Our deposition tools take nitrous oxide from surface-mount gas sticks, and each line needs a thermal mass flow controller. It will go on new tools and serve as the field replacement, changed by one fitter.

1. Meter and control up to 10 standard litres a minute, with 1.2 to 3 bar absolute at the inlet and vacuum at the outlet.
2. Reading linear to 1% of full scale. A new set point above a tenth of full flow settles within 1.5 s.
3. It shuts by itself when power fails. The stick has its own shut-off valves, so up to 2% of full flow may leak past.
4. Nothing that gas touches may be rubber, oil, paint or zinc. Proof pressure 10 bar; helium leak to the outside no more than 1 x 10⁻⁹ mbar l/s.
5. It bolts from above onto two flat base blocks. The ports are 79.8 mm apart, bore 4.6, each with a gasket counterbore 7.8 across and 1.0 deep. Two M5 threads stand 30 mm apart across each port.
6. Port gaskets are renewed at each mounting. They must not drop out or be scratched before the unit is down, and the joint must be helium-testable in place.
7. Space on the stick: 105 x 43 mm, 150 mm above the port faces, cable outlet aside. Mass up to 1.3 kg.
8. Supply plus and minus 15 V, at most 3 W. Set point and reading 0 to 5 V, through a short cable with a 9-pin D plug. Zero can be trimmed without opening the case.
9. Cleanroom, 5 to 50 °C. It survives an 80 N push at the top of the case and a 50 N pull on the cable.
10. 3,000 a year, at a factory cost of no more than 700 euros.

# The design

**What 10 litres a minute means**

Ten standard litres of nitrous oxide a minute is 0.33 g/s. At 1.2 bar into vacuum the valve runs choked and passes about 0.34 g/s per mm². With a discharge factor of 0.7 it needs 1.4 mm² of open seat.

A single heated tube can't read this flow. To stay at a Reynolds number of 1,000 it would need a bore of 28 mm, and a wall that size answers far too slowly. So most of the gas goes through a laminar bypass and a small, fixed share goes through a fine sensor tube.

**Three steel blocks in a row**

One block 93 mm long looks simplest. But the bypass bore must open at one end and the outlet drilling at the other, so it would still need two sealed plugs. I use a body of 62 x 32 mm between two port blocks 14.5 mm thick, all in 316L. The port blocks then close the bores, and about 0.1 kg of steel is saved.

Sensor and valve stand side by side on the body's top. The gas passages in the blocks are straight drillings. Two dowels in each joint, and clamping on a flat fixture, bring both port faces into one plane.

**Splitting off one part in 4,000**

The bypass is a stack of 25 foils, 0.1 thick, in a square of 8.7 mm. Dimples hold them 0.25 apart. The Reynolds number is 2 x 0.33 g/s / (25 x 8.7 mm x 15 µPa s), about 200, so the flow is laminar. Eroding such slots in solid bar would also work, but stamped foils suit the cost aim.

The sensor tube has a 0.3 bore and is 59 mm long. Comparing slots and tube gives a split of about 4,300 to one before the dimples take their share of the width, so I count on 4,000.

The upstream tap sits 3 mm past the slots' entry, which keeps most of the entry loss out of the reading. A groove inside the holder joins the slots there, so the tap reads their mean and not the jet from the inlet.

**Reading 2.5 cm³ a minute**

Two matched 250 ohm coils are wound on the tube's top run. Flow cools the first and warms the second. An aluminium case holds both legs of the tube in heat-conducting epoxy, because a temperature difference between them would read as flow. The tube lags by an estimated 1.3 s, and a lead stage on the board corrects for that.

**A spring shuts, a piezo lifts**

A solenoid would fit in 43 mm, but it draws current whenever gas flows and heats the body under the sensor. A piezo stack holds its lift with almost no current. Pushing the valve shut with it would be the shortest build, but that valve opens when power fails.

So a spring closes the valve: 46 N/mm x 3.3 mm gives 152 N, or 14 MPa on the seat's lips. The stack stands on a fixed bridge and pushes a nut upward. The nut pulls a hollow stem, and the stem lifts the diaphragm's hub. A stack lying down would save height but need a lever, with its play; 150 mm lets it stand.

The stack gives 0.056 mm free and 800 N blocked. The spring's load takes 152/800 x 0.056 = 0.011 mm of that, and after the diaphragm's push I count on 0.04. One round lip would need a large seat at that lift. Two lips, 4.8 and 8.3 mm inside, give π x 13.1 x 0.04 = 1.65 mm².

The diaphragm is one piece of 17-4PH with a web of 0.15 mm. It closes the gas side, so no sliding seal touches gas. The stem's two rubber guide rings run on the dry side.

**Holding 0.04 mm from 5 to 50 °C**

A stainless stem would grow 71 mm x 17 x 10⁻⁶ x 30 K = 0.036 mm between 20 and 50 °C, nearly the whole lift, while the ceramic hardly grows. The stem is therefore Invar. The adjusting nut is 23 mm long, so that its barrel grows about as much as the steel under the stack.

**Soft rings between lapped faces**

Five nickel rings seal the body's joints. Each is crushed until solid faces meet, so the screw torque doesn't set the crush. An end ring takes an estimated 14 kN. Four M4 screws at 4.8 N m give about 4 x 4.8/(0.2 x 4 mm) = 24 kN, or 18 kN with high friction.

**Port gaskets that stay put**

A loose gasket falls out when the unit is turned over. Here a sliding sleeve carries it and stands 1 mm beyond its bead. The flat base pushes the sleeve back into a ring groove as the unit goes down. A 2.1 mm hole from the block's top reaches that groove, for helium and for a pin that pushes the used sleeve out.

**Case, board and cable**

Folded sheet would need studs and a lug welded in. Two die-cast zinc covers bring the board's bosses and the lug with them, which suits 3,000 a year and the cost aim. Walls are 1.2 mm with 1.3° of draft. Skirts screwed to the body's sides take the push at the top.

The main board stands astride the valve. Its circuit isn't drawn here; it needs a resistor that bleeds the stack when power fails. A gland takes the cable's pull.

**Making it**

- Body and port blocks are milled, lapped and electropolished.
- Gaskets, sleeves, nickel rings and nuts are turned from bar; foils and seal plates are stamped.
- The diaphragm is turned, then its groove is milled while the blank is thick, and the wet side is lapped down to the web.
- The sensor case is cut from an extruded angle.
- Piezo stack, screens, coil wire, gland, plug, ball and screws are bought.

**Order of assembly**

1. Press the dowels into the body and slide in the bypass, its foils between two screens.
2. Fit seal plates, rings and port blocks, and tighten crosswise.
3. Braze, wind and case the sensor, then bolt it down over its rings.
4. Fit valve ring, diaphragm with stem and spring, clamp block, bridge and guide.
5. Add ball, spacer, stack, washer and nuts. Set under gas so that flow starts at 30 V, lock, and leak test.
6. Fit the back cover with board and cable, calibrate, and close the front cover.
7. Add gaskets in their sleeves at mounting.

**Check against the brief**

1. Flow: 1.65 mm² against 1.4 needed at 1.2 bar; to be tested. At 1.0 bar nothing would be left over.
2. Linearity: estimated 0.6%; to be tested. Settling: estimated 0.6 to 1.1 s, and 2 s at 2% of full flow; to be tested.
3. Shuts without power: by spring, once the stack is bled; to be tested. Leakage past the metal seat: to be tested.
4. Wetted materials: met, stainless steels, nickel and nickel braze only. Proof: the web sees an estimated 420 MPa against a yield of 1,000; to be tested. Helium leak: to be tested.
5. Mounting: met, ports 79.8 apart, 5.5 mm holes 30 apart.
6. Gaskets guarded by 1 mm, with a 2.1 mm test hole at each port: met. Slit spring rings hold gasket and sleeve; their grip is still to be worked out and tried.
7. Size: met, 93 x 39 mm and 135 high, against 105 x 43 and 150. Mass: met, 1.14 kg against 1.3.
8. Plug and roof hole for the zero trimmer: met. Supply, zero trim and signals of 0 to 5 V: to be tested at calibration. Power: estimated 2 W; to be tested.
9. Temperature range, push and pull: to be tested. I design for 100 N and 60 N. Cleanroom: not shown; the painted covers must be tested for shed particles.
10. Cost: not costed; parts and labour at 3,000 a year must be added up against the 700 euros before release. Stamped foils and cast covers serve it.

One weak spot stays open: the sensor's base springs by about 0.04 mm, so its rings get some 10% crush and not 15%. Unless the helium test shows that 10% seals, the base must be made thicker than its 7 mm. The bypass holder's length must be held to 0.03 mm for its screens to be nipped. Every opened joint needs a new ring.

design.py (build123d, millimetres) builds the pieces and their assembly, and ends with product, the parts list, where each made piece names the folder of its shop programs. Its other words: bodies: what moves as one, the first standing still; joins: how the copies of a body hold; joints: a tree, each at 0 in the pose drawn; after: joints that move first; holds_by: the pair that keeps a setting, or hand, or load; flexible: thin and springy; stops: copies that meet at the end of a range; springs: their two ends; cables: drawn only; order: each copy with the way it comes from, and how far; show: about six seconds of the product at work; stands: false if it is held, hung or bolted down; mounted: what a wall, door or bench holds; comes_out: pulls right out; slack: loose by nature, but captive; along: threaded on before the wire is fixed; flexes: a piece that bends as the hinge; hosted: borne by the machine named in part_of; part_of: the larger machine; in_place: wound, tied or threaded where it sits; yearly: how many are made in a year; spec: the ratings, loads, sizes and flows of such a product; harnesses: wires and cables with their ends, holds and runs, cut to length; tolerances: datums, sizes and fits that matter, by piece. Part 1 of 2:

FILE: design.py
"""Thermal mass flow controller for 10 slm of N2O: metal sealed, down ported, with a normally closed piezo valve."""
from math import radians, sqrt, tan

from build123d import *


# Sizes are those of the unit as installed: z up from the port faces, inlet at +x, front cover at +y.

# End blocks: MFC down port 79.8, 1.5 inch bolt pattern, W-seal counterbore
PORT_PITCH, PORT_D, CROSS_D = 79.8, 4.6, 4
BOLT_PITCH, BOLT_HOLE = 30, 5.5
BOLT_L, BOLT_OUT = 35, 1.5
BOLT_SEAT_W, BOLT_SEAT_DEPTH, LOCK_WASHER_T = 10, 0.4, 1.6
BLOCK_T, BLOCK_W, BLOCK_H = 14.5, 39, 28
WASHER_PLAY = BOLT_L - BOLT_OUT - BLOCK_H + BOLT_SEAT_DEPTH - LOCK_WASHER_T
PAD_D, PAD_H = 18, 0.15
W_SEAL_D, W_SEAL_DEPTH = 7.8, 1
RECESS_D, RECESS_DEPTH = 10.4, 0.25
GASKET_D, GASKET_BORE, GASKET_OUT, BEAD_D, BEAD_W, BEAD_H = 7.6, 4.4, 1.2, 5.8, 0.2, 0.2
GASKET_H = W_SEAL_DEPTH + GASKET_OUT
RETAINER_D, RETAINER_BORE, RETAINER_OUT = 9.8, 8.6, 2.2
RETAINER_IN, COLLAR_D, COLLAR_Z = 1.5, 10.3, 0.2
TRENCH_D, TRENCH_DEPTH = 8.5, 3.8  # a flat base pushes the retainer wholly back into this ring groove
CLIP_W, CLIP_T, CLIP_Z, CLIP_GROOVE_D, CLIP_GROOVE_W, SLIT_ARC = 0.75, 0.2, 0.04, 7, 0.5, 340  # the gasket's slit ring
WIRE_D, WIRE_Z, WIRE_GROOVE_D, WIRE_GROOVE_W = 0.5, 0.85, 9.3, 0.7  # the retainer's slit ring
SLIT_BITE = 0.3  # both rings are drawn free, so much larger than the bores that they press on
CLIP_R, WIRE_R = (RETAINER_BORE + SLIT_BITE - CLIP_W) / 2, (RECESS_D + SLIT_BITE - WIRE_D) / 2
LEAK_D, LEAK_X = 2.1, 4.8  # helium test hole in the top
LEAK_DEPTH = 24.5  # it opens into the ring groove, where a pin pushes a used retainer out
END_PITCH, END_HOLE, HEAD_SEAT_D, HEAD_SEAT_DEPTH = 19, 4.3, 7.5, 4
PLATE_T, PLATE_W, PLATE_H, PLATE_R = 1, 30.5, 27, 1
DOWEL_D, DOWEL_L, DOWEL_PITCH, DOWEL_DEPTH = 2, 8, 24, 4.5  # they bring both port faces into one plane
SLIP = 0.03  # clearance of registers
CRUSH, RING_WALL = 0.15, 0.5  # a metal ring loses this share of its height; its wall is then this share of it

# Body
BODY_L, BODY_W, BODY_Z, BODY_TOP, BODY_R = 62, 32, 0.5, 28, 0.5
FOOT_PITCH, FOOT_MOUTH = 25, 4.4
AXIS_Z, PORT_DEPTH = 14, 15.5  # the flow's axis and the port's drilling
M3_DEPTH, M4_DEPTH, SIDE_DEPTH = 8.5, 7.5, 6.6  # drilled depths of tapped holes
END_SEAL_D, PLATE_BORE = 17, 17.1
BLOCK_IN = BODY_L / 2 + PLATE_T - PORT_PITCH / 2
BLOCK_OUT = BLOCK_IN + BLOCK_T

# Bypass: a stack of flat laminar slots; 4,000 parts of the gas for one through the sensor
FOIL_L, FOIL_W, FOIL_T, FOIL_GAP, FOILS = 22, 8.65, 0.1, 0.25, 25
FOIL_PITCH = FOIL_T + FOIL_GAP
DIMPLE_D, DIMPLES = 0.6, [(x, y) for x in (-2.5, 2.5) for y in (-9.5, -1.9, 5.7)]
SCREEN_D, SCREEN_WIRE, SCREEN_PITCH, SCREEN_NIP = 12.9, 0.18, 0.85, 0.04
SCREEN_T = 2 * SCREEN_WIRE
BYPASS_D, BYPASS_X = 14, BODY_L / 2 + PLATE_T + SCREEN_NIP - FOIL_L - 2 * SCREEN_T
BYPASS_DEPTH, RELIEF_D, RELIEF_DEPTH = BODY_L / 2 - BYPASS_X - SCREEN_NIP, 15, 12
ENTRY_D, ENTRY_DEPTH, PLENUM_X = 12, 2.5, 4
HOLDER_D, HOLDER_SQUARE, HOLDER_RIM, HOLDER_MOUTH = BYPASS_D - SLIP, 8.7, 0.25, SCREEN_D - SCREEN_NIP
HOLDER_TAP_Z = FOIL_L - 3  # past the slots' entry, so that its square-law loss isn't measured
TAP_GROOVE_D, TAP_GROOVE_W = 12, 1.6  # it joins the slots, so the tap reads their mean and not the inlet's jet

# Sensor, heights from the body's top
SENSOR_X, TAP_PITCH, TAP_D = 16.5, 18, 1.5
TUBE_D, TUBE_WALL, TUBE_H, TUBE_R = 0.4, 0.05, 22, 3
TUBE_Z = 0.1  # the ends stand out of the flanges, clear of the braze
FLANGE_D, FLANGE_SEAT, FLANGE_BORE, FLANGE_Z, FLANGE_H = 6, 6.05, 0.45, 0.6, 2.5
COIL_D, COIL_L, COIL_PITCH = 0.55, 3.5, 4.5
LEAD_PITCH = COIL_PITCH / 2
BASE_T, BASE_R, BASE_SLOT, BASE_PITCH, BASE_HOLE = 7, 1, 3, 16, 4.3
CASE_L, CASE_H, CASE_T, FOOT_W, FOOT_Z, FOOT_SCREW = 28, 25, 4, 12, BASE_T + 3, (7.5, 8)
CASE_SECTION = [(0, BASE_T), (FOOT_W, BASE_T), (FOOT_W, FOOT_Z), (CASE_T, FOOT_Z), (CASE_T, CASE_H), (0, CASE_H)]
CASE_SCREW_PITCH, CASE_SCREW_Z, M2_HOLE = 23.5, 17, 2.2
ROOM_L, ROOM_H, ROOM_Z, ROOM_R, ROOM_DEPTH = 12, 10, 14.5, 1.6, 3
NOOK_H, NOOK_Z, NOOK_DEPTH = 7, 20, 1  # round the coils, too narrow for the air to circulate
GROOVE_W, GROOVE_DEPTH = 1.5, 0.22
WINDOW_L, WINDOW_W, WINDOW_Z = 8, 3, 13
TERMINAL_L, TERMINAL_W, TERMINAL_T, TERMINAL_Z = 11.6, 7, 0.8, 13.2

# Valve, heights from the body's top
VALVE_X = -10.5
LIFT = 0.04  # what is left of the stack's free 0.056 under spring and diaphragm
CHAMBER_D, CHAMBER_DEPTH, DRAIN_D, DRAIN_PITCH, DRAIN_X = 18, 2, 2, 2.4, VALVE_X - 7
SEAT_D, SEAT_LIP, SEAT_RING_D, SEAT_RING_W = 10.4, 0.25, 6.8, 1.5
GALLERY_D, GALLERY_X, FEED_D, FEED_ANGLES = 6, VALVE_X + 3, 1.4, (-32, 0, 32)
VALVE_SEAL_D, VALVE_SEAL_H = 20.4, 0.6
VALVE_SQUARE, VALVE_R, VALVE_PITCH, VALVE_HOLE = 24, 2, 18.6, 3.2
RIM_SEAT, RIM_T, RIM_LAND, WEB_T, WEB_R, HUB_D = 22, 2, 19.7, 0.15, 0.5, 9.4
SHANK_HOLE, SHANK_D, SHANK_L = 6, 6.03, 2.5
CLAMP_Z, CLAMP_BORE = 0.3, 16
STEM_D, STEM_BORE, STEM_L, STEM_FLOOR, STEM_PITCH, STEM_THREAD = 14, 11.8, 74, 3, 0.5, 13
STEM_WINDOW_W, STEM_WINDOW_L, STEM_WINDOW_Z = 6, 12, 18.2  # from the stem's foot; the bridge passes over the free spring
STEM_AF, STEM_FLAT_L, STEM_FLAT_Z = 13, 10, 52  # a spanner holds the stem here while the nuts are set
SPRING_D, SPRING_WIRE, SPRING_L, SPRING_FREE = 11, 1.8, 11, 14.3
BRIDGE_W, BRIDGE_H, BRIDGE_PLAY, BRIDGE_PITCH, M2_DEPTH = 5, 5, 0.1, 20, 6.5
BRIDGE_L, BRIDGE_SLOT_DEPTH = BRIDGE_PITCH + BRIDGE_W, BRIDGE_H + 2.5
BALL_D, CONE_D = 3, 3
SPACER_D, SPACER_T = 11.3, 2.5  # it floats in the stem and centres on the ball
PIEZO_D, PIEZO_L, PIEZO_FOOT = 11.5, 64.4, 2
WASHER_D, WASHER_T, LEAD_HOLE = 11.6, 2, 6
BUSH_BORE, BUSH_HEAD_D, BUSH_HEAD_T = 4.5, 8, 0.8
GUIDE_D, GUIDE_BORE, GUIDE_H, GUIDE_FLANGE, SPIGOT_L = 19, 14.2, 17.5, 5, 1.5
O_RING_CORD, O_GROOVE_D, O_GROOVE_W, O_RING_Z = 1.5, 16.5, 2, (4.5, 14.5)
NUT_AF, NUT_ROOF, NUT_MOUTH, NUT_RELIEF, NUT_RELIEF_D, LOCKNUT_H = 16, 2, 7, 1.5, 14.2, 5
NUT_H = 23  # its barrel grows with heat as much as the steel under the stack does, so the seat keeps its load
LIP_IN, LIP_OUT = (SEAT_RING_D + s * (SEAT_RING_W + 2 * SEAT_LIP) for s in (-1, 1))
SEAT_BEVEL = (SEAT_D - LIP_OUT) / 2
FEEDS = [Rot(Z=angle) * Pos(SEAT_RING_D / 2, 0) for angle in FEED_ANGLES]
SPRING_Z = RIM_T + STEM_FLOOR
BRIDGE_Z = SPRING_Z + SPRING_L
GUIDE_Z = BRIDGE_Z + BRIDGE_SLOT_DEPTH
CLAMP_H = GUIDE_Z - CLAMP_Z
BALL_RISE = BALL_D / sqrt(2) - CONE_D / 2
SPACER_Z = BRIDGE_Z + BRIDGE_H + 2 * BALL_RISE
PIEZO_Z = SPACER_Z + SPACER_T
WASHER_Z = PIEZO_Z + PIEZO_L
NUT_Z = WASHER_Z + WASHER_T + NUT_ROOF - NUT_H

# Covers
COVER_L, COVER_W, COVER_H, COVER_R, CORNER_R = 67.5, 28, 135, 3.5, 0.8
WALL, ROOF, DRAFT = 1.2, 2, 1.3
SLOPE = tan(radians(DRAFT))
TOP_SEAM_Y, SIDE_SEAM_Y, SEAM_STEP_Z, SEAM_GAP = -8.3, 3.5, COVER_H - 3, 0.2
COVER_Z = BLOCK_H + 0.3
SKIRT_L, SKIRT_T, SKIRT_Z = 61.6, 1.1, 1
SKIRT_Y = BODY_W / 2 + SKIRT_T
SKIRT_RISE = 5  # the slope from the skirt in to the case
SKIRT_SCREW_PITCH, SKIRT_SCREW_Z, SKIRT_HOLE = 20, 16, 4.2
TOP_SCREW, COVER_SCREW_HEAD, ROOF_HOLE = (19.3, -3.4), 6, 3.4
LUG_W, LUG_T = 8, 4
ARROW_L, ARROW_W, ARROW_T, ARROW_Z = 24, 8, 0.3, 45  # cast flow arrow, as the ports fit either way round
ZERO_HOLE, ZERO_HOLE_D = (-26.5, -0.9), 3  # under the sticker
STICKER_AT, STICKER_L, STICKER_W, STICKER_R, STICKER_T = (-28, -1.2), 8.5, 10.5, 0.5, 0.1

# Main board, which stands astride the valve
BOARD_L, BOARD_H, BOARD_T, BOARD_Y, BOARD_Z = 62, 75, 1.6, -7.8, 57
BOARD_SLOT_W, BOARD_SLOT_H, BOARD_NOTCH = 16, 65, (13, 49)
BOARD_STEP_W, BOARD_STEP_H = 5, 3.5  # over the heads of the valve screws
BOARD_HOLES = [(-26.5, 4), (26.5, 4), (26.5, 45), (-26.5, 57)]
BOSS_D, BOSS_DEPTH = 5.4, 4.8

# Cable gland, cable and D-sub 9 plug
GLAND_Y, GLAND_Z, GLAND_AF, GLAND_H, GLAND_SEAL_D, GLAND_SEAL_OUT = -4, 115, 13, 11.6, 9.8, 1.6
CABLE_D, SLEEVE_D, SLEEVE_L, SLEEVE_Z = 8, 9, 6, GLAND_H + GLAND_SEAL_OUT
GLAND_THREAD, GLAND_PITCH, GLAND_IN, GLAND_HOLE, GLAND_BORE = 12, 1, 4.5, 12.2, 8.5
GRIP_D, GRIP_L, GRIP_Z, GRIP_SQUEEZE = 11, 4.5, 5.6, 0.25
HOOD_L, HOOD_W, HOOD_T, NECK_L, NECK_W, JACK_PITCH = 38, 32, 15, 14, 19, 25

UP = (Align.CENTER, Align.CENTER, Align.MIN)
DOWN = (Align.CENTER, Align.CENTER, Align.MAX)


def revolved(*section):
    """A solid of revolution about z, from (radius, z) points."""
    with BuildPart() as solid:
        with BuildSketch(Plane.XZ):
            Polygon(*section, align=None)
        revolve(axis=Axis.Z)
    return solid.part


def ring(outside, inside, height):
    with BuildPart() as solid:
        with BuildSketch():
            Circle(outside / 2)
            Circle(inside / 2, mode=Mode.SUBTRACT)
        extrude(amount=height)
    return solid.part


def slit_ring(section, radius):
    """A spring ring about z, drawn free, as it is before it goes into its bore."""
    with BuildPart() as solid:
        with BuildSketch(Plane.XZ), Locations((radius, 0)):
            add(section)
        revolve(axis=Axis.Z, revolution_arc=SLIT_ARC)
    return solid.part


def metal_ring(room, height, crush):
    """A seal as it sits, crushed between two faces; with crush, as it is made."""
    outside = room - 0.05
    return ring(outside, outside - round(40 * RING_WALL * height * (1 - crush)) / 20, round(height / (1 - crush), 2))


def hexagon(flats, height):
    """A hexagon with its corners turned off at both ends."""
    r = flats / 2
    with BuildPart() as solid:
        with BuildSketch():
            RegularPolygon(r, 6, major_radius=False)
        extrude(amount=height)
        add(revolved((0, 0), (r - 0.2, 0), (r + 1.3, 0.8), (r + 1.3, height - 0.8), (r - 0.2, height), (0, height)), mode=Mode.INTERSECT)
    return solid.part


def drilling(d, depth):
    """What a 140 degree drill takes out, from z = 0 downward."""
    return revolved((0, 0), (0, -depth - d / 2 * tan(radians(20))), (d / 2, -depth), (d / 2, 0))


def on_side(side, y):
    """The places of the two cover screws at the front (side 1) or the back (-1)."""
    return [Pos(s * SKIRT_SCREW_PITCH / 2, side * y, SKIRT_SCREW_Z) * Rot(X=-side * 90) for s in (-1, 1)]


# Gas path

def make_body():
    top = Plane.XY.offset(BODY_TOP)
    inlet, outlet = (Plane((s * BODY_L / 2, 0, AXIS_Z), x_dir=(0, 1, 0), z_dir=(s, 0, 0)) for s in (1, -1))
    with BuildPart() as body:
        with BuildSketch(Plane.XY.offset(BODY_Z)):
            RectangleRounded(BODY_L, BODY_W, BODY_R)
        extrude(amount=BODY_TOP - BODY_Z)
        with Locations(inlet):
            CounterBoreHole(BYPASS_D / 2, RELIEF_D / 2, RELIEF_DEPTH, BYPASS_DEPTH)
            add(drilling(ENTRY_D, BODY_L / 2 - PLENUM_X), mode=Mode.SUBTRACT)
            add(drilling(GALLERY_D, BODY_L / 2 - GALLERY_X), mode=Mode.SUBTRACT)
        with Locations(outlet):
            add(drilling(PORT_D, BODY_L / 2 + VALVE_X), mode=Mode.SUBTRACT)
        with Locations(inlet, outlet):
            with GridLocations(END_PITCH, END_PITCH, 2, 2):
                Hole(2, M4_DEPTH)
            with GridLocations(DOWEL_PITCH, 0, 2, 1):
                Hole(DOWEL_D / 2, DOWEL_DEPTH)
        with Locations(top), Locations((VALVE_X, 0)):  # the seat: gas rises into the ring groove and leaves over both lips
            add(revolved((LIP_OUT / 2, 0), (SEAT_D / 2, -SEAT_BEVEL), (SEAT_D / 2, -CHAMBER_DEPTH), (CHAMBER_D / 2, -CHAMBER_DEPTH), (CHAMBER_D / 2, 0)), mode=Mode.SUBTRACT)
            with Locations((0, 0, -CHAMBER_DEPTH)):
                add(ring(SEAT_RING_D + SEAT_RING_W, SEAT_RING_D - SEAT_RING_W, CHAMBER_DEPTH), mode=Mode.SUBTRACT)
            CounterSinkHole(DRAIN_D / 2, LIP_IN / 2, BODY_TOP - AXIS_Z, 90)
            with Locations(*FEEDS):
                add(drilling(FEED_D, BODY_TOP - AXIS_Z), mode=Mode.SUBTRACT)
            with GridLocations(VALVE_PITCH, VALVE_PITCH, 2, 2):
                Hole(1.5, M3_DEPTH)
        with Locations(top), Locations((DRAIN_X, 0)), GridLocations(0, DRAIN_PITCH, 1, 2):
            add(drilling(DRAIN_D, BODY_TOP - AXIS_Z), mode=Mode.SUBTRACT)
        with Locations(top), Locations((SENSOR_X, 0)):
            with GridLocations(TAP_PITCH, 0, 2, 1):
                Hole(TAP_D / 2, BODY_TOP - AXIS_Z)
            with GridLocations(0, BASE_PITCH, 1, 2):
                Hole(2, M4_DEPTH)
        with Locations(*[Pos(s * FOOT_PITCH / 2, s * FOOT_PITCH / 2, BODY_Z) * Rot(X=180) for s in (1, -1)]):
            CounterSinkHole(2, FOOT_MOUTH / 2, M4_DEPTH, 90)
        with Locations(*on_side(1, BODY_W / 2), *on_side(-1, BODY_W / 2)):
            CounterSinkHole(1.5, SKIRT_HOLE / 2, SIDE_DEPTH, 90)
    return body.part


INNER_FACE = Plane((BLOCK_IN, 0, AXIS_Z), x_dir=(0, 1, 0), z_dir=(-1, 0, 0))
OUTER_FACE = Plane((BLOCK_OUT, 0, AXIS_Z), x_dir=(0, 1, 0), z_dir=(1, 0, 0))


def end_block():
    """Origin at the port's mouth; the body lies toward -x."""
    with BuildPart() as block:
        with Locations((BLOCK_IN + BLOCK_T / 2, 0)):
            Box(BLOCK_T, BLOCK_W, BLOCK_H, align=UP)
        add(ring(2 * BLOCK_W, PAD_D, PAD_H), mode=Mode.SUBTRACT)
        with Locations(Rot(X=180)):
            CounterBoreHole(W_SEAL_D / 2, RECESS_D / 2, RECESS_DEPTH, W_SEAL_DEPTH)
            add(drilling(PORT_D, PORT_DEPTH), mode=Mode.SUBTRACT)
        add(ring(RECESS_D, TRENCH_D, TRENCH_DEPTH), mode=Mode.SUBTRACT)
        with Locations(INNER_FACE):
            add(drilling(CROSS_D, -BLOCK_IN), mode=Mode.SUBTRACT)
            with GridLocations(DOWEL_PITCH, 0, 2, 1):
                Hole((DOWEL_D + SLIP) / 2, DOWEL_DEPTH)
        with GridLocations(0, BOLT_PITCH, 1, 2):
            Hole(BOLT_HOLE / 2)
        with BuildSketch(Plane.XY.offset(BLOCK_H)), GridLocations(0, BOLT_PITCH + BOLT_SEAT_W, 1, 2):
            SlotCenterToCenter(BOLT_SEAT_W, BOLT_SEAT_W, rotation=90)
        extrude(amount=-BOLT_SEAT_DEPTH, mode=Mode.SUBTRACT)
        with Locations((LEAK_X, 0, BLOCK_H)):
            add(drilling(LEAK_D, LEAK_DEPTH), mode=Mode.SUBTRACT)
        with Locations(OUTER_FACE), GridLocations(END_PITCH, END_PITCH, 2, 2):
            CounterBoreHole(END_HOLE / 2, HEAD_SEAT_D / 2, HEAD_SEAT_DEPTH)
    return block.part


def make_inlet_block():
    with BuildPart() as block:
        add(end_block())
        with Locations(INNER_FACE):  # spreads the gas over the screen
            Hole(ENTRY_D / 2, ENTRY_DEPTH)
    return block.part


def make_outlet_block():
    with BuildPart() as block:
        add(end_block())
        with BuildSketch(OUTER_FACE), GridLocations(END_PITCH, END_PITCH + HEAD_SEAT_D, 2, 2):
            Rectangle(HEAD_SEAT_D, HEAD_SEAT_D)
        extrude(amount=-HEAD_SEAT_DEPTH, mode=Mode.SUBTRACT)
    return block.part


def make_seal_plate():
    with BuildPart() as plate:
        with BuildSketch():
            RectangleRounded(PLATE_H, PLATE_W, PLATE_R)
            Circle(PLATE_BORE / 2, mode=Mode.SUBTRACT)
            with GridLocations(END_PITCH, END_PITCH, 2, 2):
                Circle(END_HOLE / 2, mode=Mode.SUBTRACT)
            with GridLocations(0, DOWEL_PITCH, 1, 2):
                Circle(M2_HOLE / 2, mode=Mode.SUBTRACT)
        extrude(amount=PLATE_T)
    return plate.part


def make_end_seal(crush=0):
    return metal_ring(END_SEAL_D, PLATE_T, crush)


def make_valve_seal(crush=0):
    return metal_ring(VALVE_SEAL_D, VALVE_SEAL_H, crush)


def make_sensor_seal(crush=0):
    return metal_ring(FLANGE_D, FLANGE_Z, crush)


def make_port_gasket():
    """Free in both counterbores; each bead is crushed by 0.1 as the pad seats. Origin in the port face."""
    crest = (BEAD_D - BEAD_W) / 2
    face = [(GASKET_BORE / 2, crest - GASKET_BORE / 2), (crest, 0), (crest + BEAD_W, 0), (crest + BEAD_W + BEAD_H, BEAD_H), (GASKET_D / 2, BEAD_H)]
    with BuildPart() as gasket:
        add(revolved(*[(r, z - GASKET_OUT) for r, z in face], *[(r, W_SEAL_DEPTH - z) for r, z in face[::-1]]))
        with Locations((0, 0, -CLIP_GROOVE_W / 2)):
            add(ring(RECESS_D, CLIP_GROOVE_D, CLIP_GROOVE_W), mode=Mode.SUBTRACT)
    return gasket.part


def make_gasket_retainer():
    """A sliding sleeve that carries the gasket and guards its bead until the unit is mounted. Origin in the port face."""
    with BuildPart() as retainer:
        with Locations((0, 0, RETAINER_IN)):
            Cylinder(RETAINER_D / 2, RETAINER_IN + RETAINER_OUT, align=DOWN)
            Cylinder(COLLAR_D / 2, RETAINER_IN - COLLAR_Z, align=DOWN)
        chamfer(retainer.edges().sort_by(Axis.Z)[0], 0.2)
        Hole(RETAINER_BORE / 2)
        with Locations((0, 0, WIRE_Z - WIRE_GROOVE_W / 2)):
            add(ring(RECESS_D, WIRE_GROOVE_D, WIRE_GROOVE_W), mode=Mode.SUBTRACT)
    return retainer.part


def make_gasket_ring():
    return slit_ring(Rectangle(CLIP_W, CLIP_T, align=UP[1:]), CLIP_R)


def make_retainer_ring():
    return slit_ring(Circle(WIRE_D / 2), WIRE_R)


def make_bypass_holder():
    """It slips into the body and is nipped between its screens by the inlet block; groove and cross hole feed the sensor's upstream tap."""
    with BuildPart() as holder:
        with Locations((0, 0, FOIL_L / 2)):
            Cylinder(HOLDER_D / 2, FOIL_L + 2 * HOLDER_RIM)
        chamfer(holder.edges().filter_by(GeomType.CIRCLE), 0.2)
        with Locations((0, 0, -HOLDER_RIM), (0, 0, FOIL_L)):
            Cylinder(HOLDER_MOUTH / 2, HOLDER_RIM, align=UP, mode=Mode.SUBTRACT)
        Box(HOLDER_SQUARE, HOLDER_SQUARE, FOIL_L, align=UP, mode=Mode.SUBTRACT)
        with Locations((0, 0, HOLDER_TAP_Z)):
            Cylinder(TAP_GROOVE_D / 2, TAP_GROOVE_W, mode=Mode.SUBTRACT)
        with Locations(Pos(0, 0, HOLDER_TAP_Z) * Rot(Y=90)):
            Hole(TAP_D / 2)
    return holder.part


def make_bypass_foil():
    """Dimples set the gap; every second foil is turned end for end, so the stack is springy and doesn't nest."""
    with BuildPart() as foil:
        with BuildSketch():
            RectangleRounded(FOIL_W, FOIL_L, FOIL_GAP)
        extrude(amount=FOIL_T)
        for z, mode in ((FOIL_T, Mode.ADD), (0, Mode.SUBTRACT)):
            with Locations((0, 0, z)), Locations(*DIMPLES):
                Cone(DIMPLE_D / 2 + FOIL_GAP, DIMPLE_D / 2, FOIL_GAP, align=UP, mode=mode)
    return foil.part


# Sensor

def tube_path():
    x = TAP_PITCH / 2
    with BuildLine(Plane.XZ) as path:
        FilletPolyline((-x, TUBE_Z), (-x, TUBE_H), (x, TUBE_H), (x, TUBE_Z), radius=TUBE_R)
    return path.wire()


def make_sensor_tube():
    with BuildPart() as tube:
        with BuildSketch(Plane.XY.offset(TUBE_Z)), Locations((-TAP_PITCH / 2, 0)):
            Circle(TUBE_D / 2)
            Circle(TUBE_D / 2 - TUBE_WALL, mode=Mode.SUBTRACT)
        sweep(path=tube_path())
    return tube.part


def make_tube_flange():
    return ring(FLANGE_D, FLANGE_BORE, FLANGE_H)


def make_sensor_coil():
    return ring(COIL_D, TUBE_D, COIL_L)


def make_sensor_base():
    """One steel plate presses both flanges on their seals; the wound tube passes through its slot."""
    with BuildPart() as base:
        with BuildSketch():
            RectangleRounded(CASE_L, 2 * FOOT_W, BASE_R)
            SlotCenterToCenter(TAP_PITCH, BASE_SLOT, mode=Mode.SUBTRACT)
        extrude(amount=BASE_T)
        with GridLocations(TAP_PITCH, 0, 2, 1):
            Hole(FLANGE_SEAT / 2, FLANGE_Z + FLANGE_H)
        with GridLocations(0, BASE_PITCH, 1, 2):
            Hole(BASE_HOLE / 2)
        with PolarLocations(0, 2), Locations(FOOT_SCREW):
            Hole(1)
    return base.part


def sensor_half(screw_hole):
    """One half of the sensor's case; it lies on the +y side of the tube."""
    with BuildPart() as half:
        with BuildSketch(Plane.YZ):
            Polygon(*CASE_SECTION, align=None)
        extrude(amount=CASE_L / 2, both=True)
        with BuildSketch(Plane.XY.offset(TUBE_Z)), Locations((-TAP_PITCH / 2, 0)):
            Rectangle(GROOVE_W, 2 * GROOVE_DEPTH)
        sweep(path=tube_path(), mode=Mode.SUBTRACT)
        with BuildSketch(Plane.XZ), Locations((0, ROOM_Z)):
            RectangleRounded(ROOM_L, ROOM_H, ROOM_R)
        extrude(amount=-ROOM_DEPTH, mode=Mode.SUBTRACT)
        with BuildSketch(Plane.XZ), Locations((0, NOOK_Z)):
            RectangleRounded(ROOM_L, NOOK_H, ROOM_R)
        extrude(amount=-NOOK_DEPTH, mode=Mode.SUBTRACT)
        with BuildSketch(), Locations((0, (BASE_PITCH + HEAD_SEAT_D) / 2)):
            SlotCenterToCenter(HEAD_SEAT_D, HEAD_SEAT_D, rotation=90)
        extrude(amount=FOOT_Z, mode=Mode.SUBTRACT)
        with Locations(FOOT_SCREW):
            Hole(M2_HOLE / 2)
        with Locations(Plane.XZ), Locations((0, CASE_SCREW_Z)), GridLocations(CASE_SCREW_PITCH, 0, 2, 1):
            Hole(screw_hole / 2)
    return half.part


def make_sensor_case():
    with BuildPart() as case:
        add(sensor_half(2))
        with BuildSketch(Plane.XZ), Locations((0, WINDOW_Z)):
            SlotOverall(WINDOW_L, WINDOW_W)
        extrude(amount=-CASE_T, mode=Mode.SUBTRACT)
    return case.part


def make_sensor_lid():
    return sensor_half(M2_HOLE)


def make_terminal_board():
    with BuildPart() as board:
        with BuildSketch():
            RectangleRounded(TERMINAL_L, TERMINAL_W, ROOM_R)
        extrude(amount=TERMINAL_T)
    return board.part


# Valve

def valve_plate(thickness):
    """The square that clamp block and guide share."""
    with BuildPart() as plate:
        with BuildSketch():
            RectangleRounded(VALVE_SQUARE, VALVE_SQUARE, VALVE_R)
            with GridLocations(VALVE_PITCH, VALVE_PITCH, 2, 2):
                Circle(VALVE_HOLE / 2, mode=Mode.SUBTRACT)
        extrude(amount=thickness)
    return plate.part


def make_diaphragm():
    """Hub, web and rim in one piece, lapped in one plane."""
    rim = (RIM_SEAT - SLIP) / 2
    with BuildPart() as diaphragm:
        with BuildSketch(Plane.XZ):
            Polygon((0, 0), (RIM_LAND / 2, 0), (RIM_LAND / 2, VALVE_SEAL_H), (rim, VALVE_SEAL_H), (rim, RIM_T), (CHAMBER_D / 2, RIM_T),
                    (CHAMBER_D / 2, WEB_T), (HUB_D / 2, WEB_T), (HUB_D / 2, RIM_T), (0, RIM_T), align=None)
            fillet(vertices().group_by(Axis.Y)[1], WEB_R)
        revolve(axis=Axis.Z)
        Cylinder(SHANK_D / 2, RIM_T + SHANK_L, align=UP)
        chamfer(diaphragm.edges().sort_by(Axis.Z)[-1], 0.3)
    return diaphragm.part


def make_clamp_block():
    """Its recess centres the diaphragm and its bore the guide."""
    with BuildPart() as block:
        add(valve_plate(CLAMP_H))
        with Locations(Rot(X=180)):
            CounterBoreHole(CLAMP_BORE / 2, RIM_SEAT / 2, RIM_T - CLAMP_Z)
        with Locations((0, 0, BRIDGE_Z - CLAMP_Z)):
            Box(VALVE_SQUARE, BRIDGE_W + BRIDGE_PLAY, BRIDGE_SLOT_DEPTH, align=UP, mode=Mode.SUBTRACT)
            with GridLocations(BRIDGE_PITCH, 0, 2, 1):
                Hole(1, M2_DEPTH)
    return block.part


def make_bridge():
    with BuildPart() as bridge:
        with BuildSketch():
            SlotOverall(BRIDGE_L, BRIDGE_W)
        extrude(amount=BRIDGE_H)
        with Locations((0, 0, BRIDGE_H)):
            Cone(0, CONE_D / 2, CONE_D / 2, align=DOWN, mode=Mode.SUBTRACT)
        with GridLocations(BRIDGE_PITCH, 0, 2, 1):
            Hole(M2_HOLE / 2)
    return bridge.part


def make_guide():
    with BuildPart() as guide:
        add(valve_plate(GUIDE_FLANGE))
        Cylinder(GUIDE_D / 2, GUIDE_H, align=UP)
        Cylinder((CLAMP_BORE - SLIP) / 2, SPIGOT_L, align=DOWN)
        Hole(GUIDE_BORE / 2)
        chamfer(guide.edges().filter_by(GeomType.CIRCLE).filter_by(lambda e: abs(e.radius - GUIDE_BORE / 2) < 0.01), 0.3)
        with Locations(*[(0, 0, z) for z in O_RING_Z]):
            Cylinder(O_GROOVE_D / 2, O_GROOVE_W, mode=Mode.SUBTRACT)
    return guide.part


def make_stem():
    with BuildPart() as stem:
        Cylinder(STEM_D / 2, STEM_L, align=UP)
        chamfer(stem.edges().filter_by(GeomType.CIRCLE), 0.4)
        with Locations((0, 0, STEM_L)):
            CounterBoreHole(SHANK_HOLE / 2, STEM_BORE / 2, STEM_L - STEM_FLOOR)
        with BuildSketch(Plane.YZ), Locations((0, STEM_WINDOW_Z)):
            SlotOverall(STEM_WINDOW_L, STEM_WINDOW_W, rotation=90)
        extrude(amount=STEM_D, both=True, mode=Mode.SUBTRACT)
        with Locations((0, 0, STEM_FLAT_Z)), GridLocations(STEM_AF + STEM_D, 0, 2, 1):
            Box(STEM_D, STEM_D, STEM_FLAT_L, mode=Mode.SUBTRACT)
    return stem.part


def make_piezo_spacer():
    return revolved((0, CONE_D / 2), (CONE_D / 2, 0), (SPACER_D / 2, 0), (SPACER_D / 2, SPACER_T), (0, SPACER_T))


def make_thrust_washer():
    return ring(WASHER_D, LEAD_HOLE, WASHER_T)


def make_adjusting_nut():
    with BuildPart() as nut:
        add(hexagon(NUT_AF, NUT_H))
        Hole(LEAD_HOLE / 2)
        Hole(STEM_BORE / 2, NUT_H - NUT_ROOF)
        Hole(STEM_D / 2, NUT_MOUTH)
        with Locations((0, 0, NUT_MOUTH)):
            Cylinder(NUT_RELIEF_D / 2, NUT_RELIEF, align=DOWN, mode=Mode.SUBTRACT)
    return nut.part


def make_locknut():
    with BuildPart() as nut:
        add(hexagon(NUT_AF, LOCKNUT_H))
        Hole(STEM_D / 2)
    return nut.part


# Covers and main board; side is 1 for the front and -1 for the back

def cover_form(side, wall=0, roof=0):
    """The drafted outside of a cover, or with wall and roof its inside."""
    face = side * (COVER_W / 2 - wall)
    length = COVER_L - 2 * wall - 2 * SLOPE * abs(face - SIDE_SEAM_Y)
    top = COVER_H - roof - SLOPE * abs(face - TOP_SEAM_Y)
    plane = Plane((0, face, top / 2), x_dir=(1, 0, 0), z_dir=(0, -side, 0))
    with BuildPart() as form:
        with BuildSketch(plane):
            Rectangle(length, top)
        extrude(amount=COVER_W, taper=-DRAFT)
        fillet(form.faces().sort_by(Axis.Y)[-1 if side > 0 else 0].edges().sort_by(Axis.Z)[1:], COVER_R - wall)
        fillet(form.edges().filter_by(lambda e: e.center().Z > top - 2 and abs(e.center().X) > length / 2 - 2), CORNER_R)
    return form.part


def cover_skirt(side):
    """The tongue that steps out over the body and runs down its side."""
    near, far = BODY_W / 2, SKIRT_Y
    section = [(near, SKIRT_Z), (far, SKIRT_Z), (far, COVER_Z + 0.6), (COVER_W / 2 - 0.5, COVER_Z + SKIRT_RISE), (COVER_W / 2 - 0.5, COVER_Z), (near, COVER_Z - 0.2)]
    with BuildPart() as skirt:
        with BuildSketch(Plane.YZ):
            Polygon(*[(side * y, z) for y, z in section[::side]], align=None)
        extrude(amount=SKIRT_L / 2, both=True)
        fillet(skirt.edges().filter_by(Axis.Y).group_by(Axis.Z)[0], 1)
    return skirt.part


def cover_half(side):
    """The seam runs near the back across the top, and steps forward to clear the gland down the ends."""
    gap, far = side * SEAM_GAP / 2, side * COVER_W / 2
    seam = [(far, COVER_Z), (far, COVER_H + 1), (TOP_SEAM_Y + gap, COVER_H + 1), (TOP_SEAM_Y + gap, SEAM_STEP_Z + gap),
            (SIDE_SEAM_Y + gap, SEAM_STEP_Z + gap - 1), (SIDE_SEAM_Y + gap, COVER_Z + 0.6)]
    with BuildPart() as cover:
        add(cover_form(side))
        add(cover_form(side, WALL, ROOF), mode=Mode.SUBTRACT)
        with BuildSketch(Plane.YZ):
            Polygon(*seam[::side], align=None)
        extrude(amount=COVER_L, both=True, mode=Mode.INTERSECT)
        add(cover_skirt(side))
        with BuildSketch(Plane((0, side * COVER_W / 2, ARROW_Z), x_dir=(-1, 0, 0), z_dir=(0, side, 0))):
            Rectangle(ARROW_L, ARROW_W / 3)
            with Locations((ARROW_L / 2, 0)):
                RegularPolygon(ARROW_W / sqrt(3), 3)
        extrude(amount=ARROW_T)
        with Locations(*on_side(side, SKIRT_Y)):
            CounterSinkHole(SKIRT_HOLE / 2, COVER_SCREW_HEAD / 2, 2 * SKIRT_T, 90)
    return cover.part


def on_roof(x, y):
    return Pos(x, y, COVER_H - SLOPE * (y - TOP_SEAM_Y)) * Rot(X=-DRAFT)


GLAND_SEAT = Pos(COVER_L / 2 - SLOPE * (SIDE_SEAM_Y - GLAND_Y), GLAND_Y, GLAND_Z) * Rot(Z=-DRAFT) * Rot(Y=90)
BOSSES = [Pos(x, BOARD_Y, BOARD_Z + z) * Rot(X=-90) for x, z in BOARD_HOLES]


def make_front_cover():
    with BuildPart() as cover:
        add(cover_half(1))
        with Locations(on_roof(*TOP_SCREW)):
            CounterSinkHole(ROOF_HOLE / 2, COVER_SCREW_HEAD / 2, 2 * ROOF, 90)
        with Locations(on_roof(*ZERO_HOLE)):
            Hole(ZERO_HOLE_D / 2, 2 * ROOF)
    return cover.part


def back_casting():
    """The back cover with its lug for the top screw and its bosses for the board."""
    floor = WALL - COVER_W / 2
    lug_tip = on_roof(TOP_SCREW[0], TOP_SCREW[1] + LUG_W / 2).position - (0, 0, ROOF + LUG_T / 2)
    with BuildPart() as cover:
        add(cover_half(-1))
        with BuildSketch(Plane(lug_tip, x_dir=(1, 0, 0), z_dir=(0, -1, 0))):
            Rectangle(LUG_W, LUG_T)
        extrude(amount=lug_tip.Y - floor, taper=-DRAFT)
        with Locations(*BOSSES):
            Cone(BOSS_D / 2 + 0.2, BOSS_D / 2, BOARD_Y - floor, align=DOWN)
    return cover.part


def make_back_cover():
    with BuildPart() as cover:
        add(back_casting())
        with Locations(on_roof(*TOP_SCREW)):
            Hole(1.5, ROOF + 2 * LUG_T)
        with Locations(*BOSSES):
            Hole(1.25, BOSS_DEPTH)
        with Locations(GLAND_SEAT):
            Hole(GLAND_HOLE / 2, 2 * WALL)
    return cover.part


def make_zero_sticker():
    with BuildPart() as sticker:
        with BuildSketch():
            RectangleRounded(STICKER_L, STICKER_W, STICKER_R)
        extrude(amount=STICKER_T)
    return sticker.part


def make_main_board():
    """Seen from the parts' side with x as in the unit, the top edge points to -y."""
    half, left, right = BOARD_L / 2, VALVE_X - BOARD_SLOT_W / 2, VALVE_X + BOARD_SLOT_W / 2
    outline = [(-half, 0), (-half, BOARD_H), (BOARD_NOTCH[0], BOARD_H), BOARD_NOTCH, (half, BOARD_NOTCH[1]), (half, 0),
               (right + BOARD_STEP_W, 0), (right + BOARD_STEP_W, BOARD_STEP_H), (right, BOARD_STEP_H), (right, BOARD_SLOT_H),
               (left, BOARD_SLOT_H), (left, BOARD_STEP_H), (left - BOARD_STEP_W, BOARD_STEP_H), (left - BOARD_STEP_W, 0)]
    with BuildPart() as board:
        with BuildSketch():
            Polygon(*[(x, -z) for x, z in outline], align=None)
            fillet(vertices(), 1.5)
            with Locations(*[(x, -z) for x, z in BOARD_HOLES]):
                Circle(1.35, mode=Mode.SUBTRACT)
        extrude(amount=BOARD_T)
    return board.part


def make_closing_spring():
    return ring(SPRING_D, SPRING_D - 2 * SPRING_WIRE, SPRING_L)


# Bought parts

def screw(d, length, head, key=None):
    """head: the head's (radius, z) outline from the shank up; a hexagon socket for key, else a cross recess."""
    top = head[-1][1]
    with BuildPart() as part:
        add(revolved((0, -length), (0.38 * d, -length), (d / 2, 0.12 * d - length), *head, (0, top)))
        with BuildSketch(Plane.XY.offset(top)):
            if key:
                RegularPolygon(key / 2, 6, major_radius=False)
            else:
                Rectangle(1.1 * d, 0.25 * d)
                Rectangle(0.25 * d, 1.1 * d)
                RegularPolygon(0.35 * d, 4)
        extrude(amount=-0.55 * (top - head[0][1]), mode=Mode.SUBTRACT)
    return part.part


def cap_screw(d, length):
    head, key = {2: (3.8, 1.5), 3: (5.5, 2.5), 4: (7, 3), 5: (8.5, 4)}[d]
    return screw(d, length, [(d / 2, 0), (head / 2, 0), (head / 2, 0.9 * d), (head / 2 - 0.08 * d, d)], key)


def make_dowel():
    with BuildPart() as dowel:
        Cylinder(DOWEL_D / 2, DOWEL_L, align=UP)
        chamfer(dowel.edges().filter_by(GeomType.CIRCLE), 0.2)
    return dowel.part


def make_spring_washer():
    with BuildPart() as washer:
        add(ring(8.8, 5.4, LOCK_WASHER_T))
        with Locations((4, 0)):
            Box(4, 0.4, 3, mode=Mode.SUBTRACT)
    return washer.part


def make_screen():
    """Woven mesh that evens the flow at each end of the bypass and keeps the foils in."""
    with BuildPart() as screen:
        with BuildSketch():
            Circle(SCREEN_D / 2)
            with GridLocations(SCREEN_PITCH, SCREEN_PITCH, 15, 15):
                Rectangle(SCREEN_PITCH - SCREEN_WIRE, SCREEN_PITCH - SCREEN_WIRE, mode=Mode.SUBTRACT)
        extrude(amount=SCREEN_T)
        add(ring(SCREEN_D, ENTRY_D + 0.2, SCREEN_T))
    return screen.part


def make_piezo_stack():
    return revolved((0, PIEZO_FOOT + 2), (4.03, PIEZO_FOOT + 2), (4.03, PIEZO_FOOT), (PIEZO_D / 2, PIEZO_FOOT), (PIEZO_D / 2, PIEZO_L), (0, PIEZO_L))


def make_piezo_foot():
    return revolved((0, 0), (4, 0), (4, PIEZO_FOOT + 2), (0, PIEZO_FOOT + 2))


def make_lead_bush():
    """It keeps the piezo's leads off the edge of the nut."""
    bore, shank, head = BUSH_BORE / 2, LEAD_HOLE / 2 + 0.08, BUSH_HEAD_D / 2
    return revolved((bore, -NUT_ROOF), (shank, -NUT_ROOF), (shank, 0), (head, 0), (head, BUSH_HEAD_T), (bore, BUSH_HEAD_T))


def make_gland():
    with BuildPart() as gland:
        add(hexagon(GLAND_AF, 2.6))
        with Locations((0, 0, 2.6)):
            add(hexagon(GLAND_AF, GLAND_H - 2.6))
        add(revolved((0, 0), (6.9, 0), (6.9, GLAND_H - 1.2), (5.7, GLAND_H), (0, GLAND_H)), mode=Mode.INTERSECT)
        Cylinder(6.9, 0.5, align=UP)
        Cylinder(GLAND_THREAD / 2, GLAND_IN, align=DOWN)
        with Locations((0, 0, GLAND_H)):
            CounterBoreHole(GLAND_BORE / 2, GLAND_SEAL_D / 2, GLAND_H - GRIP_Z)
        with Locations((0, 0, GRIP_Z)):
            Cylinder(GRIP_D / 2, GRIP_L, align=UP, mode=Mode.SUBTRACT)
    return gland.part


def make_gland_seal():
    """Drawn free: under the cap it closes on the sleeve and the cable in it."""
    with BuildPart() as seal:
        add(ring(GRIP_D, SLEEVE_D - 2 * GRIP_SQUEEZE, GRIP_L))
        add(ring(GLAND_SEAL_D, SLEEVE_D, SLEEVE_Z - GRIP_Z))
    return seal.part


def make_gland_nut():
    with BuildPart() as nut:
        add(hexagon(GLAND_THREAD + 2, 2.5))
        Hole(GLAND_THREAD / 2)
    return nut.part


def make_plug():
    """D-sub 9 pin plug in a split metal hood; the cable enters at the origin, along +x."""
    half = [(0, NECK_W / 2), (NECK_L, NECK_W / 2), (NECK_L, HOOD_W / 2), (HOOD_L, HOOD_W / 2)]
    with BuildPart() as plug:
        with BuildSketch():
            Polygon(*[(x, -y) for x, y in half], *half[::-1], align=None)
            fillet(vertices(), 1)
        extrude(amount=HOOD_T / 2, both=True)
        fillet(plug.edges().filter_by(Plane.XY), 0.6)
        with Locations((HOOD_L / 2, 0, HOOD_T / 2), (HOOD_L / 2, 0, -HOOD_T / 2)):  # sunk finger panels
            Box(HOOD_L - 10, NECK_W - 5, 0.8, mode=Mode.SUBTRACT)
        with BuildSketch(Plane.YZ.offset(HOOD_L)):
            Trapezoid(18.6, 9.2, 80)
            fillet(vertices(), 2.6)
            offset(amount=-0.45, mode=Mode.SUBTRACT)
            for row, pins in ((-1.42, 5), (1.42, 4)):
                with Locations((0, row)), GridLocations(2.77, 0, pins, 1):
                    Circle(0.5)
        extrude(amount=6)
        with Locations(Pos(NECK_L, 0, 0) * Rot(Y=-90)), GridLocations(0, JACK_PITCH, 1, 2):
            add(screw(2.8, HOOD_L - NECK_L + 4, [(1.4, 0), (2.5, 0), (2.5, 1.2), (1.7, 2.2)]))
    return plug.part

UNIT = Pos(0, 0, BLOCK_W / 2) * Rot(X=-90)
SENSOR = UNIT * Pos(SENSOR_X, 0, BODY_TOP)
VALVE = UNIT * Pos(VALVE_X, 0, BODY_TOP)
BYPASS = UNIT * Pos(BYPASS_X + SCREEN_T, 0, AXIS_Z) * Rot(Y=90)
BOARD = UNIT * Pos(0, BOARD_Y, BOARD_Z) * Rot(X=-90)
GLAND = UNIT * GLAND_SEAT * Rot(Z=30)
PORTS = [UNIT * Rot(Z=turn) * Pos(PORT_PITCH / 2, 0, 0) for turn in (0, 180)]
JOINTS = [port * Pos(BLOCK_IN - PLATE_T, 0, AXIS_Z) * Rot(Y=90) for port in PORTS]
BOLTS = [port * Pos(0, s * BOLT_PITCH / 2) for port in PORTS for s in (1, -1)]
PLUG = Pos(117, 104, 49) * Rot(Z=-24) * Rot(Y=-3) * Rot(X=-25)

if __name__ == "__main__":
    foil, plate, end_seal, sensor_seal = make_bypass_foil(), make_seal_plate(), make_end_seal(), make_sensor_seal()
    gasket, retainer, flange, coil = make_port_gasket(), make_gasket_retainer(), make_tube_flange(), make_sensor_coil()
    gasket_ring, retainer_ring, dowel = make_gasket_ring(), make_retainer_ring(), make_dowel()
    bolt, end_screw, valve_screw, bridge_screw = cap_screw(5, BOLT_L), cap_screw(4, 16), cap_screw(3, 35), cap_screw(2, 10)
    base_screw, case_screw, washer = cap_screw(4, 12), cap_screw(2, 8), make_spring_washer()
    board_screw = screw(2.5, 5, [(1.25, 0), (2.5, 0), (2.5, 0.9), (1.6, 2.1)])
    cover_screw = screw(3, 6, [(1.5, 1.5 - COVER_SCREW_HEAD / 2), (COVER_SCREW_HEAD / 2, 0)])
    screen, o_ring = make_screen(), Torus((STEM_D + O_RING_CORD) / 2, O_RING_CORD / 2)
    assembly = Compound(children=[
        UNIT * make_body(),  # Body-1
        PORTS[0] * make_inlet_block(),  # Inlet block-1
        PORTS[1] * make_outlet_block(),  # Outlet block-1
        *[joint * Pos(0, s * DOWEL_PITCH / 2, -DOWEL_L / 2) * dowel for joint in JOINTS for s in (1, -1)],  # Dowel
        *[joint * plate for joint in JOINTS],  # Seal plate
        *[joint * end_seal for joint in JOINTS],  # End seal
        *[joint * Pos(0, 0, PLATE_T + BLOCK_T - HEAD_SEAT_DEPTH) * place * end_screw for joint in JOINTS for place in GridLocations(END_PITCH, END_PITCH, 2, 2)],  # End screw
        *[port * gasket for port in PORTS],  # Port gasket
        *[port * Pos(0, 0, CLIP_Z) * Rot(Z=50) * gasket_ring for port in PORTS],  # Gasket ring
        *[port * retainer for port in PORTS],  # Gasket retainer
        *[port * Pos(0, 0, WIRE_Z) * retainer_ring for port in PORTS],  # Retainer ring
        *[place * Pos(0, 0, BOLT_L - BOLT_OUT) * bolt for place in BOLTS],  # Mounting bolt
        *[place * Pos(0, 0, BLOCK_H - BOLT_SEAT_DEPTH) * washer for place in BOLTS],  # Spring washer
        *[BYPASS * Pos(0, 0, z) * screen for z in (-SCREEN_T, FOIL_L)],  # Screen
        BYPASS * make_bypass_holder(),  # Bypass holder-1
        *[BYPASS * Pos(0, (FOILS / 2 - n) * FOIL_PITCH, FOIL_L / 2) * Rot(X=90) * Rot(Z=180 * n) * foil for n in range(FOILS)],  # Bypass foil
        *[SENSOR * Pos(s * TAP_PITCH / 2, 0) * sensor_seal for s in (1, -1)],  # Sensor seal
        *[SENSOR * Pos(s * TAP_PITCH / 2, 0, FLANGE_Z) * flange for s in (1, -1)],  # Tube flange
        SENSOR * make_sensor_tube(),  # Sensor tube-1
        *[SENSOR * Pos((s * COIL_PITCH - COIL_L) / 2, 0, TUBE_H) * Rot(Y=90) * coil for s in (1, -1)],  # Sensor coil
        SENSOR * make_sensor_base(),  # Sensor base-1
        SENSOR * make_sensor_case(),  # Sensor case-1
        SENSOR * Rot(Z=180) * make_sensor_lid(),  # Sensor lid-1
        SENSOR * Pos(0, ROOM_DEPTH, TERMINAL_Z) * Rot(X=90) * make_terminal_board(),  # Terminal board-1
        *[SENSOR * Pos(s * CASE_SCREW_PITCH / 2, -CASE_T, CASE_SCREW_Z) * Rot(X=90) * case_screw for s in (1, -1)],  # Case screw
        *[SENSOR * Rot(Z=turn) * Pos(*FOOT_SCREW, FOOT_Z) * case_screw for turn in (0, 180)],  # Foot screw
        *[SENSOR * Pos(0, s * BASE_PITCH / 2, BASE_T) * base_screw for s in (1, -1)],  # Sensor screw
        VALVE * make_valve_seal(),  # Valve seal-1
        VALVE * make_diaphragm(),  # Diaphragm-1
        VALVE * Pos(0, 0, CLAMP_Z) * make_clamp_block(),  # Clamp block-1
        VALVE * Pos(0, 0, RIM_T) * make_stem(),  # Stem-1
        VALVE * Pos(0, 0, SPRING_Z) * make_closing_spring(),  # Closing spring-1
        VALVE * Pos(0, 0, BRIDGE_Z) * make_bridge(),  # Bridge-1
        *[VALVE * Pos(s * BRIDGE_PITCH / 2, 0, BRIDGE_Z + BRIDGE_H) * bridge_screw for s in (1, -1)],  # Bridge screw
        VALVE * Pos(0, 0, GUIDE_Z) * make_guide(),  # Guide-1
        *[VALVE * Pos(0, 0, GUIDE_Z + z) * o_ring for z in O_RING_Z],  # Guide ring
        *[VALVE * Pos(0, 0, GUIDE_Z + GUIDE_FLANGE) * place * valve_screw for place in GridLocations(VALVE_PITCH, VALVE_PITCH, 2, 2)],  # Valve screw
        VALVE * Pos(0, 0, SPACER_Z - BALL_RISE) * Sphere(BALL_D / 2),  # Ball-1
        VALVE * Pos(0, 0, SPACER_Z) * make_piezo_spacer(),  # Piezo spacer-1
        VALVE * Pos(0, 0, PIEZO_Z) * make_piezo_foot(),  # Piezo foot-1
        VALVE * Pos(0, 0, PIEZO_Z) * make_piezo_stack(),  # Piezo stack-1
        VALVE * Pos(0, 0, WASHER_Z) * make_thrust_washer(),  # Thrust washer-1
        VALVE * Pos(0, 0, NUT_Z - LOCKNUT_H) * make_locknut(),  # Locknut-1
        VALVE * Pos(0, 0, NUT_Z) * make_adjusting_nut(),  # Adjusting nut-1
        VALVE * Pos(0, 0, NUT_Z + NUT_H) * make_lead_bush(),  # Lead bush-1
        UNIT * make_back_cover(),  # Back cover-1
        UNIT * make_front_cover(),  # Front cover-1
        BOARD * make_main_board(),  # Main board-1
        *[BOARD * Pos(x, -z, BOARD_T) * board_screw for x, z in BOARD_HOLES],  # Board screw
        *[UNIT * place * cover_screw for place in (*on_side(-1, SKIRT_Y), *on_side(1, SKIRT_Y), on_roof(*TOP_SCREW))],  # Cover screw
        UNIT * on_roof(*STICKER_AT) * make_zero_sticker(),  # Zero sticker-1
        GLAND * make_gland(),  # Gland-1
        GLAND * Pos(0, 0, GRIP_Z) * make_gland_seal(),  # Gland seal-1
        GLAND * Pos(0, 0, GRIP_Z) * ring(SLEEVE_D, CABLE_D, SLEEVE_Z + SLEEVE_L - GRIP_Z),  # Gland sleeve-1
        GLAND * Pos(0, 0, -WALL - 2.5) * make_gland_nut(),  # Gland nut-1
        PLUG * make_plug(),  # Plug-1
    ])


def at(place, x=0, y=0, z=0):
    return [round(v, 3) for v in (place * Pos(x, y, z)).position]


def way(place, x=0, y=0, z=0):
    return [round(v, 4) for v in (place * Pos(x, y, z)).position - place.position]


def copies(name, last, first=1):
    return [f"{name}-{n}" for n in range(first, last + 1)]


def put(names, side, travel):
    return {"put": [names] if isinstance(names, str) else names, "from": side, "travel": travel}


def thread(male, d, pitch, start, end):
    return {"threads": [{"male": male, "d": d, "pitch": pitch, "from": [0, 0, start], "to": [0, 0, end]}]}


def made(name, material, finish="stainless steel", **more):
    return {name: {"folder": name.lower().replace(" ", "_"), "material": material, "finish": finish, **more}}


WETTED, FREE_CUTTING, HARD, NICKEL, RED = "stainless steel 316L", "stainless steel 303", "stainless steel 420", "nickel alloy 200", "#8a2230 paint"
SPRING_TEMPER = "stainless spring steel 301"
PIEZO = "piezo stack actuator in a metal can, 11.5 x 64.4, 150 V, 0.056 mm, 800 N"
CABLE_GLAND = "slim brass cable gland M12 x 1 with clamping seal and sleeve, cable 6.5 to 8 mm"
ABOVE, BELOW, FRONT, BACK, INLET, OUTLET = [0, 1, 0], [0, -1, 0], [0, 0, -1], [0, 0, 1], [1, 0, 0], [-1, 0, 0]
BLOCKS = {1: "Inlet block-1", 2: "Outlet block-1"}
HOST = [("OVERRIDE", "brown", 0.001), ("FLOW_OUT", "yellow", 0.002), ("VIN_P", "red", 0.1), ("GND", "black", 0.1), ("VIN_N", "blue", 0.02),
        ("SET", "white", 0.001), ("GND", "green", 0.002), ("GND", "grey", 0.001), ("MONITOR", "violet", 0.001)]  # the plug's pins 1 to 9

product = {
    "name": "Thermal mass flow controller",
    "yearly": 3000,
    "pieces": {
        **made("Body", WETTED), **made("Inlet block", WETTED), **made("Outlet block", WETTED),
        **made("Seal plate", "stainless steel 304"), **made("Port gasket", WETTED, "chrome"), **made("Gasket retainer", WETTED),  # the gasket is mirror polished and unplated
        **made("Gasket ring", SPRING_TEMPER, flexible=True), **made("Retainer ring", SPRING_TEMPER, flexible=True),
        **made("End seal", NICKEL, "nickel", set=True), **made("Sensor seal", NICKEL, "nickel", set=True), **made("Valve seal", NICKEL, "nickel", set=True),
        **made("Bypass holder", WETTED), **made("Bypass foil", WETTED), **made("Sensor tube", WETTED), **made("Tube flange", WETTED),
        **made("Sensor case", "aluminium 6063-T6", "aluminium"), **made("Sensor lid", "aluminium 6063-T6", "aluminium"),
        **made("Terminal board", "FR4", "green plastic"), **made("Main board", "FR4", "green plastic"),
        **made("Diaphragm", "stainless steel 17-4PH"),  # bar sold aged to H1025, yield 1000 MPa
        **made("Clamp block", FREE_CUTTING), **made("Guide", FREE_CUTTING), **made("Sensor base", FREE_CUTTING),
        **made("Stem", "nickel alloy Invar", "nickel", **thread(True, STEM_D, STEM_PITCH, STEM_L, STEM_L - STEM_THREAD)),  # it must not outgrow the stack when warm
        **made("Adjusting nut", FREE_CUTTING, **thread(False, STEM_D, STEM_PITCH, 0, NUT_MOUTH - NUT_RELIEF)),
        **made("Locknut", FREE_CUTTING, **thread(False, STEM_D, STEM_PITCH, 0, LOCKNUT_H)),
        **made("Bridge", HARD), **made("Piezo spacer", HARD), **made("Thrust washer", "phosphor bronze", "bronze"),
        **made("Closing spring", "spring steel", "steel"),
        **made("Back cover", "zinc", RED), **made("Front cover", "zinc", RED), **made("Zero sticker", "PET", "white plastic"),
        "End screw": {"bought": "ISO4762 M4x16 10.9", "material": "bolt steel 23MnB4", "finish": "nickel"},  # baked after plating; tightened to 4.8 N m, until the seal plate is clamped
        "Mounting bolt": {"bought": f"ISO4762 M5x{BOLT_L}", "finish": "#d3cc9c plating", "hosted": True},
        "Spring washer": {"bought": "spring lock washer M5, DIN 7980, 5.4 x 8.8 x 1.6", "material": "stainless steel", "finish": "stainless steel", "grams": 0.4},
        "Valve screw": {"bought": "ISO4762 M3x35 12.9", "finish": "blackened steel"},
        "Sensor screw": {"bought": "ISO4762 M4x12 A4-80", "finish": "stainless steel"},
        "Case screw": {"bought": "ISO4762 M2x8", "finish": "stainless steel"},
        "Foot screw": {"bought": "ISO4762 M2x8", "finish": "stainless steel"},
        "Bridge screw": {"bought": "ISO4762 M2x10", "finish": "stainless steel"},
        "Dowel": {"bought": f"ISO2338 {DOWEL_D}x{DOWEL_L}", "finish": "stainless steel"},
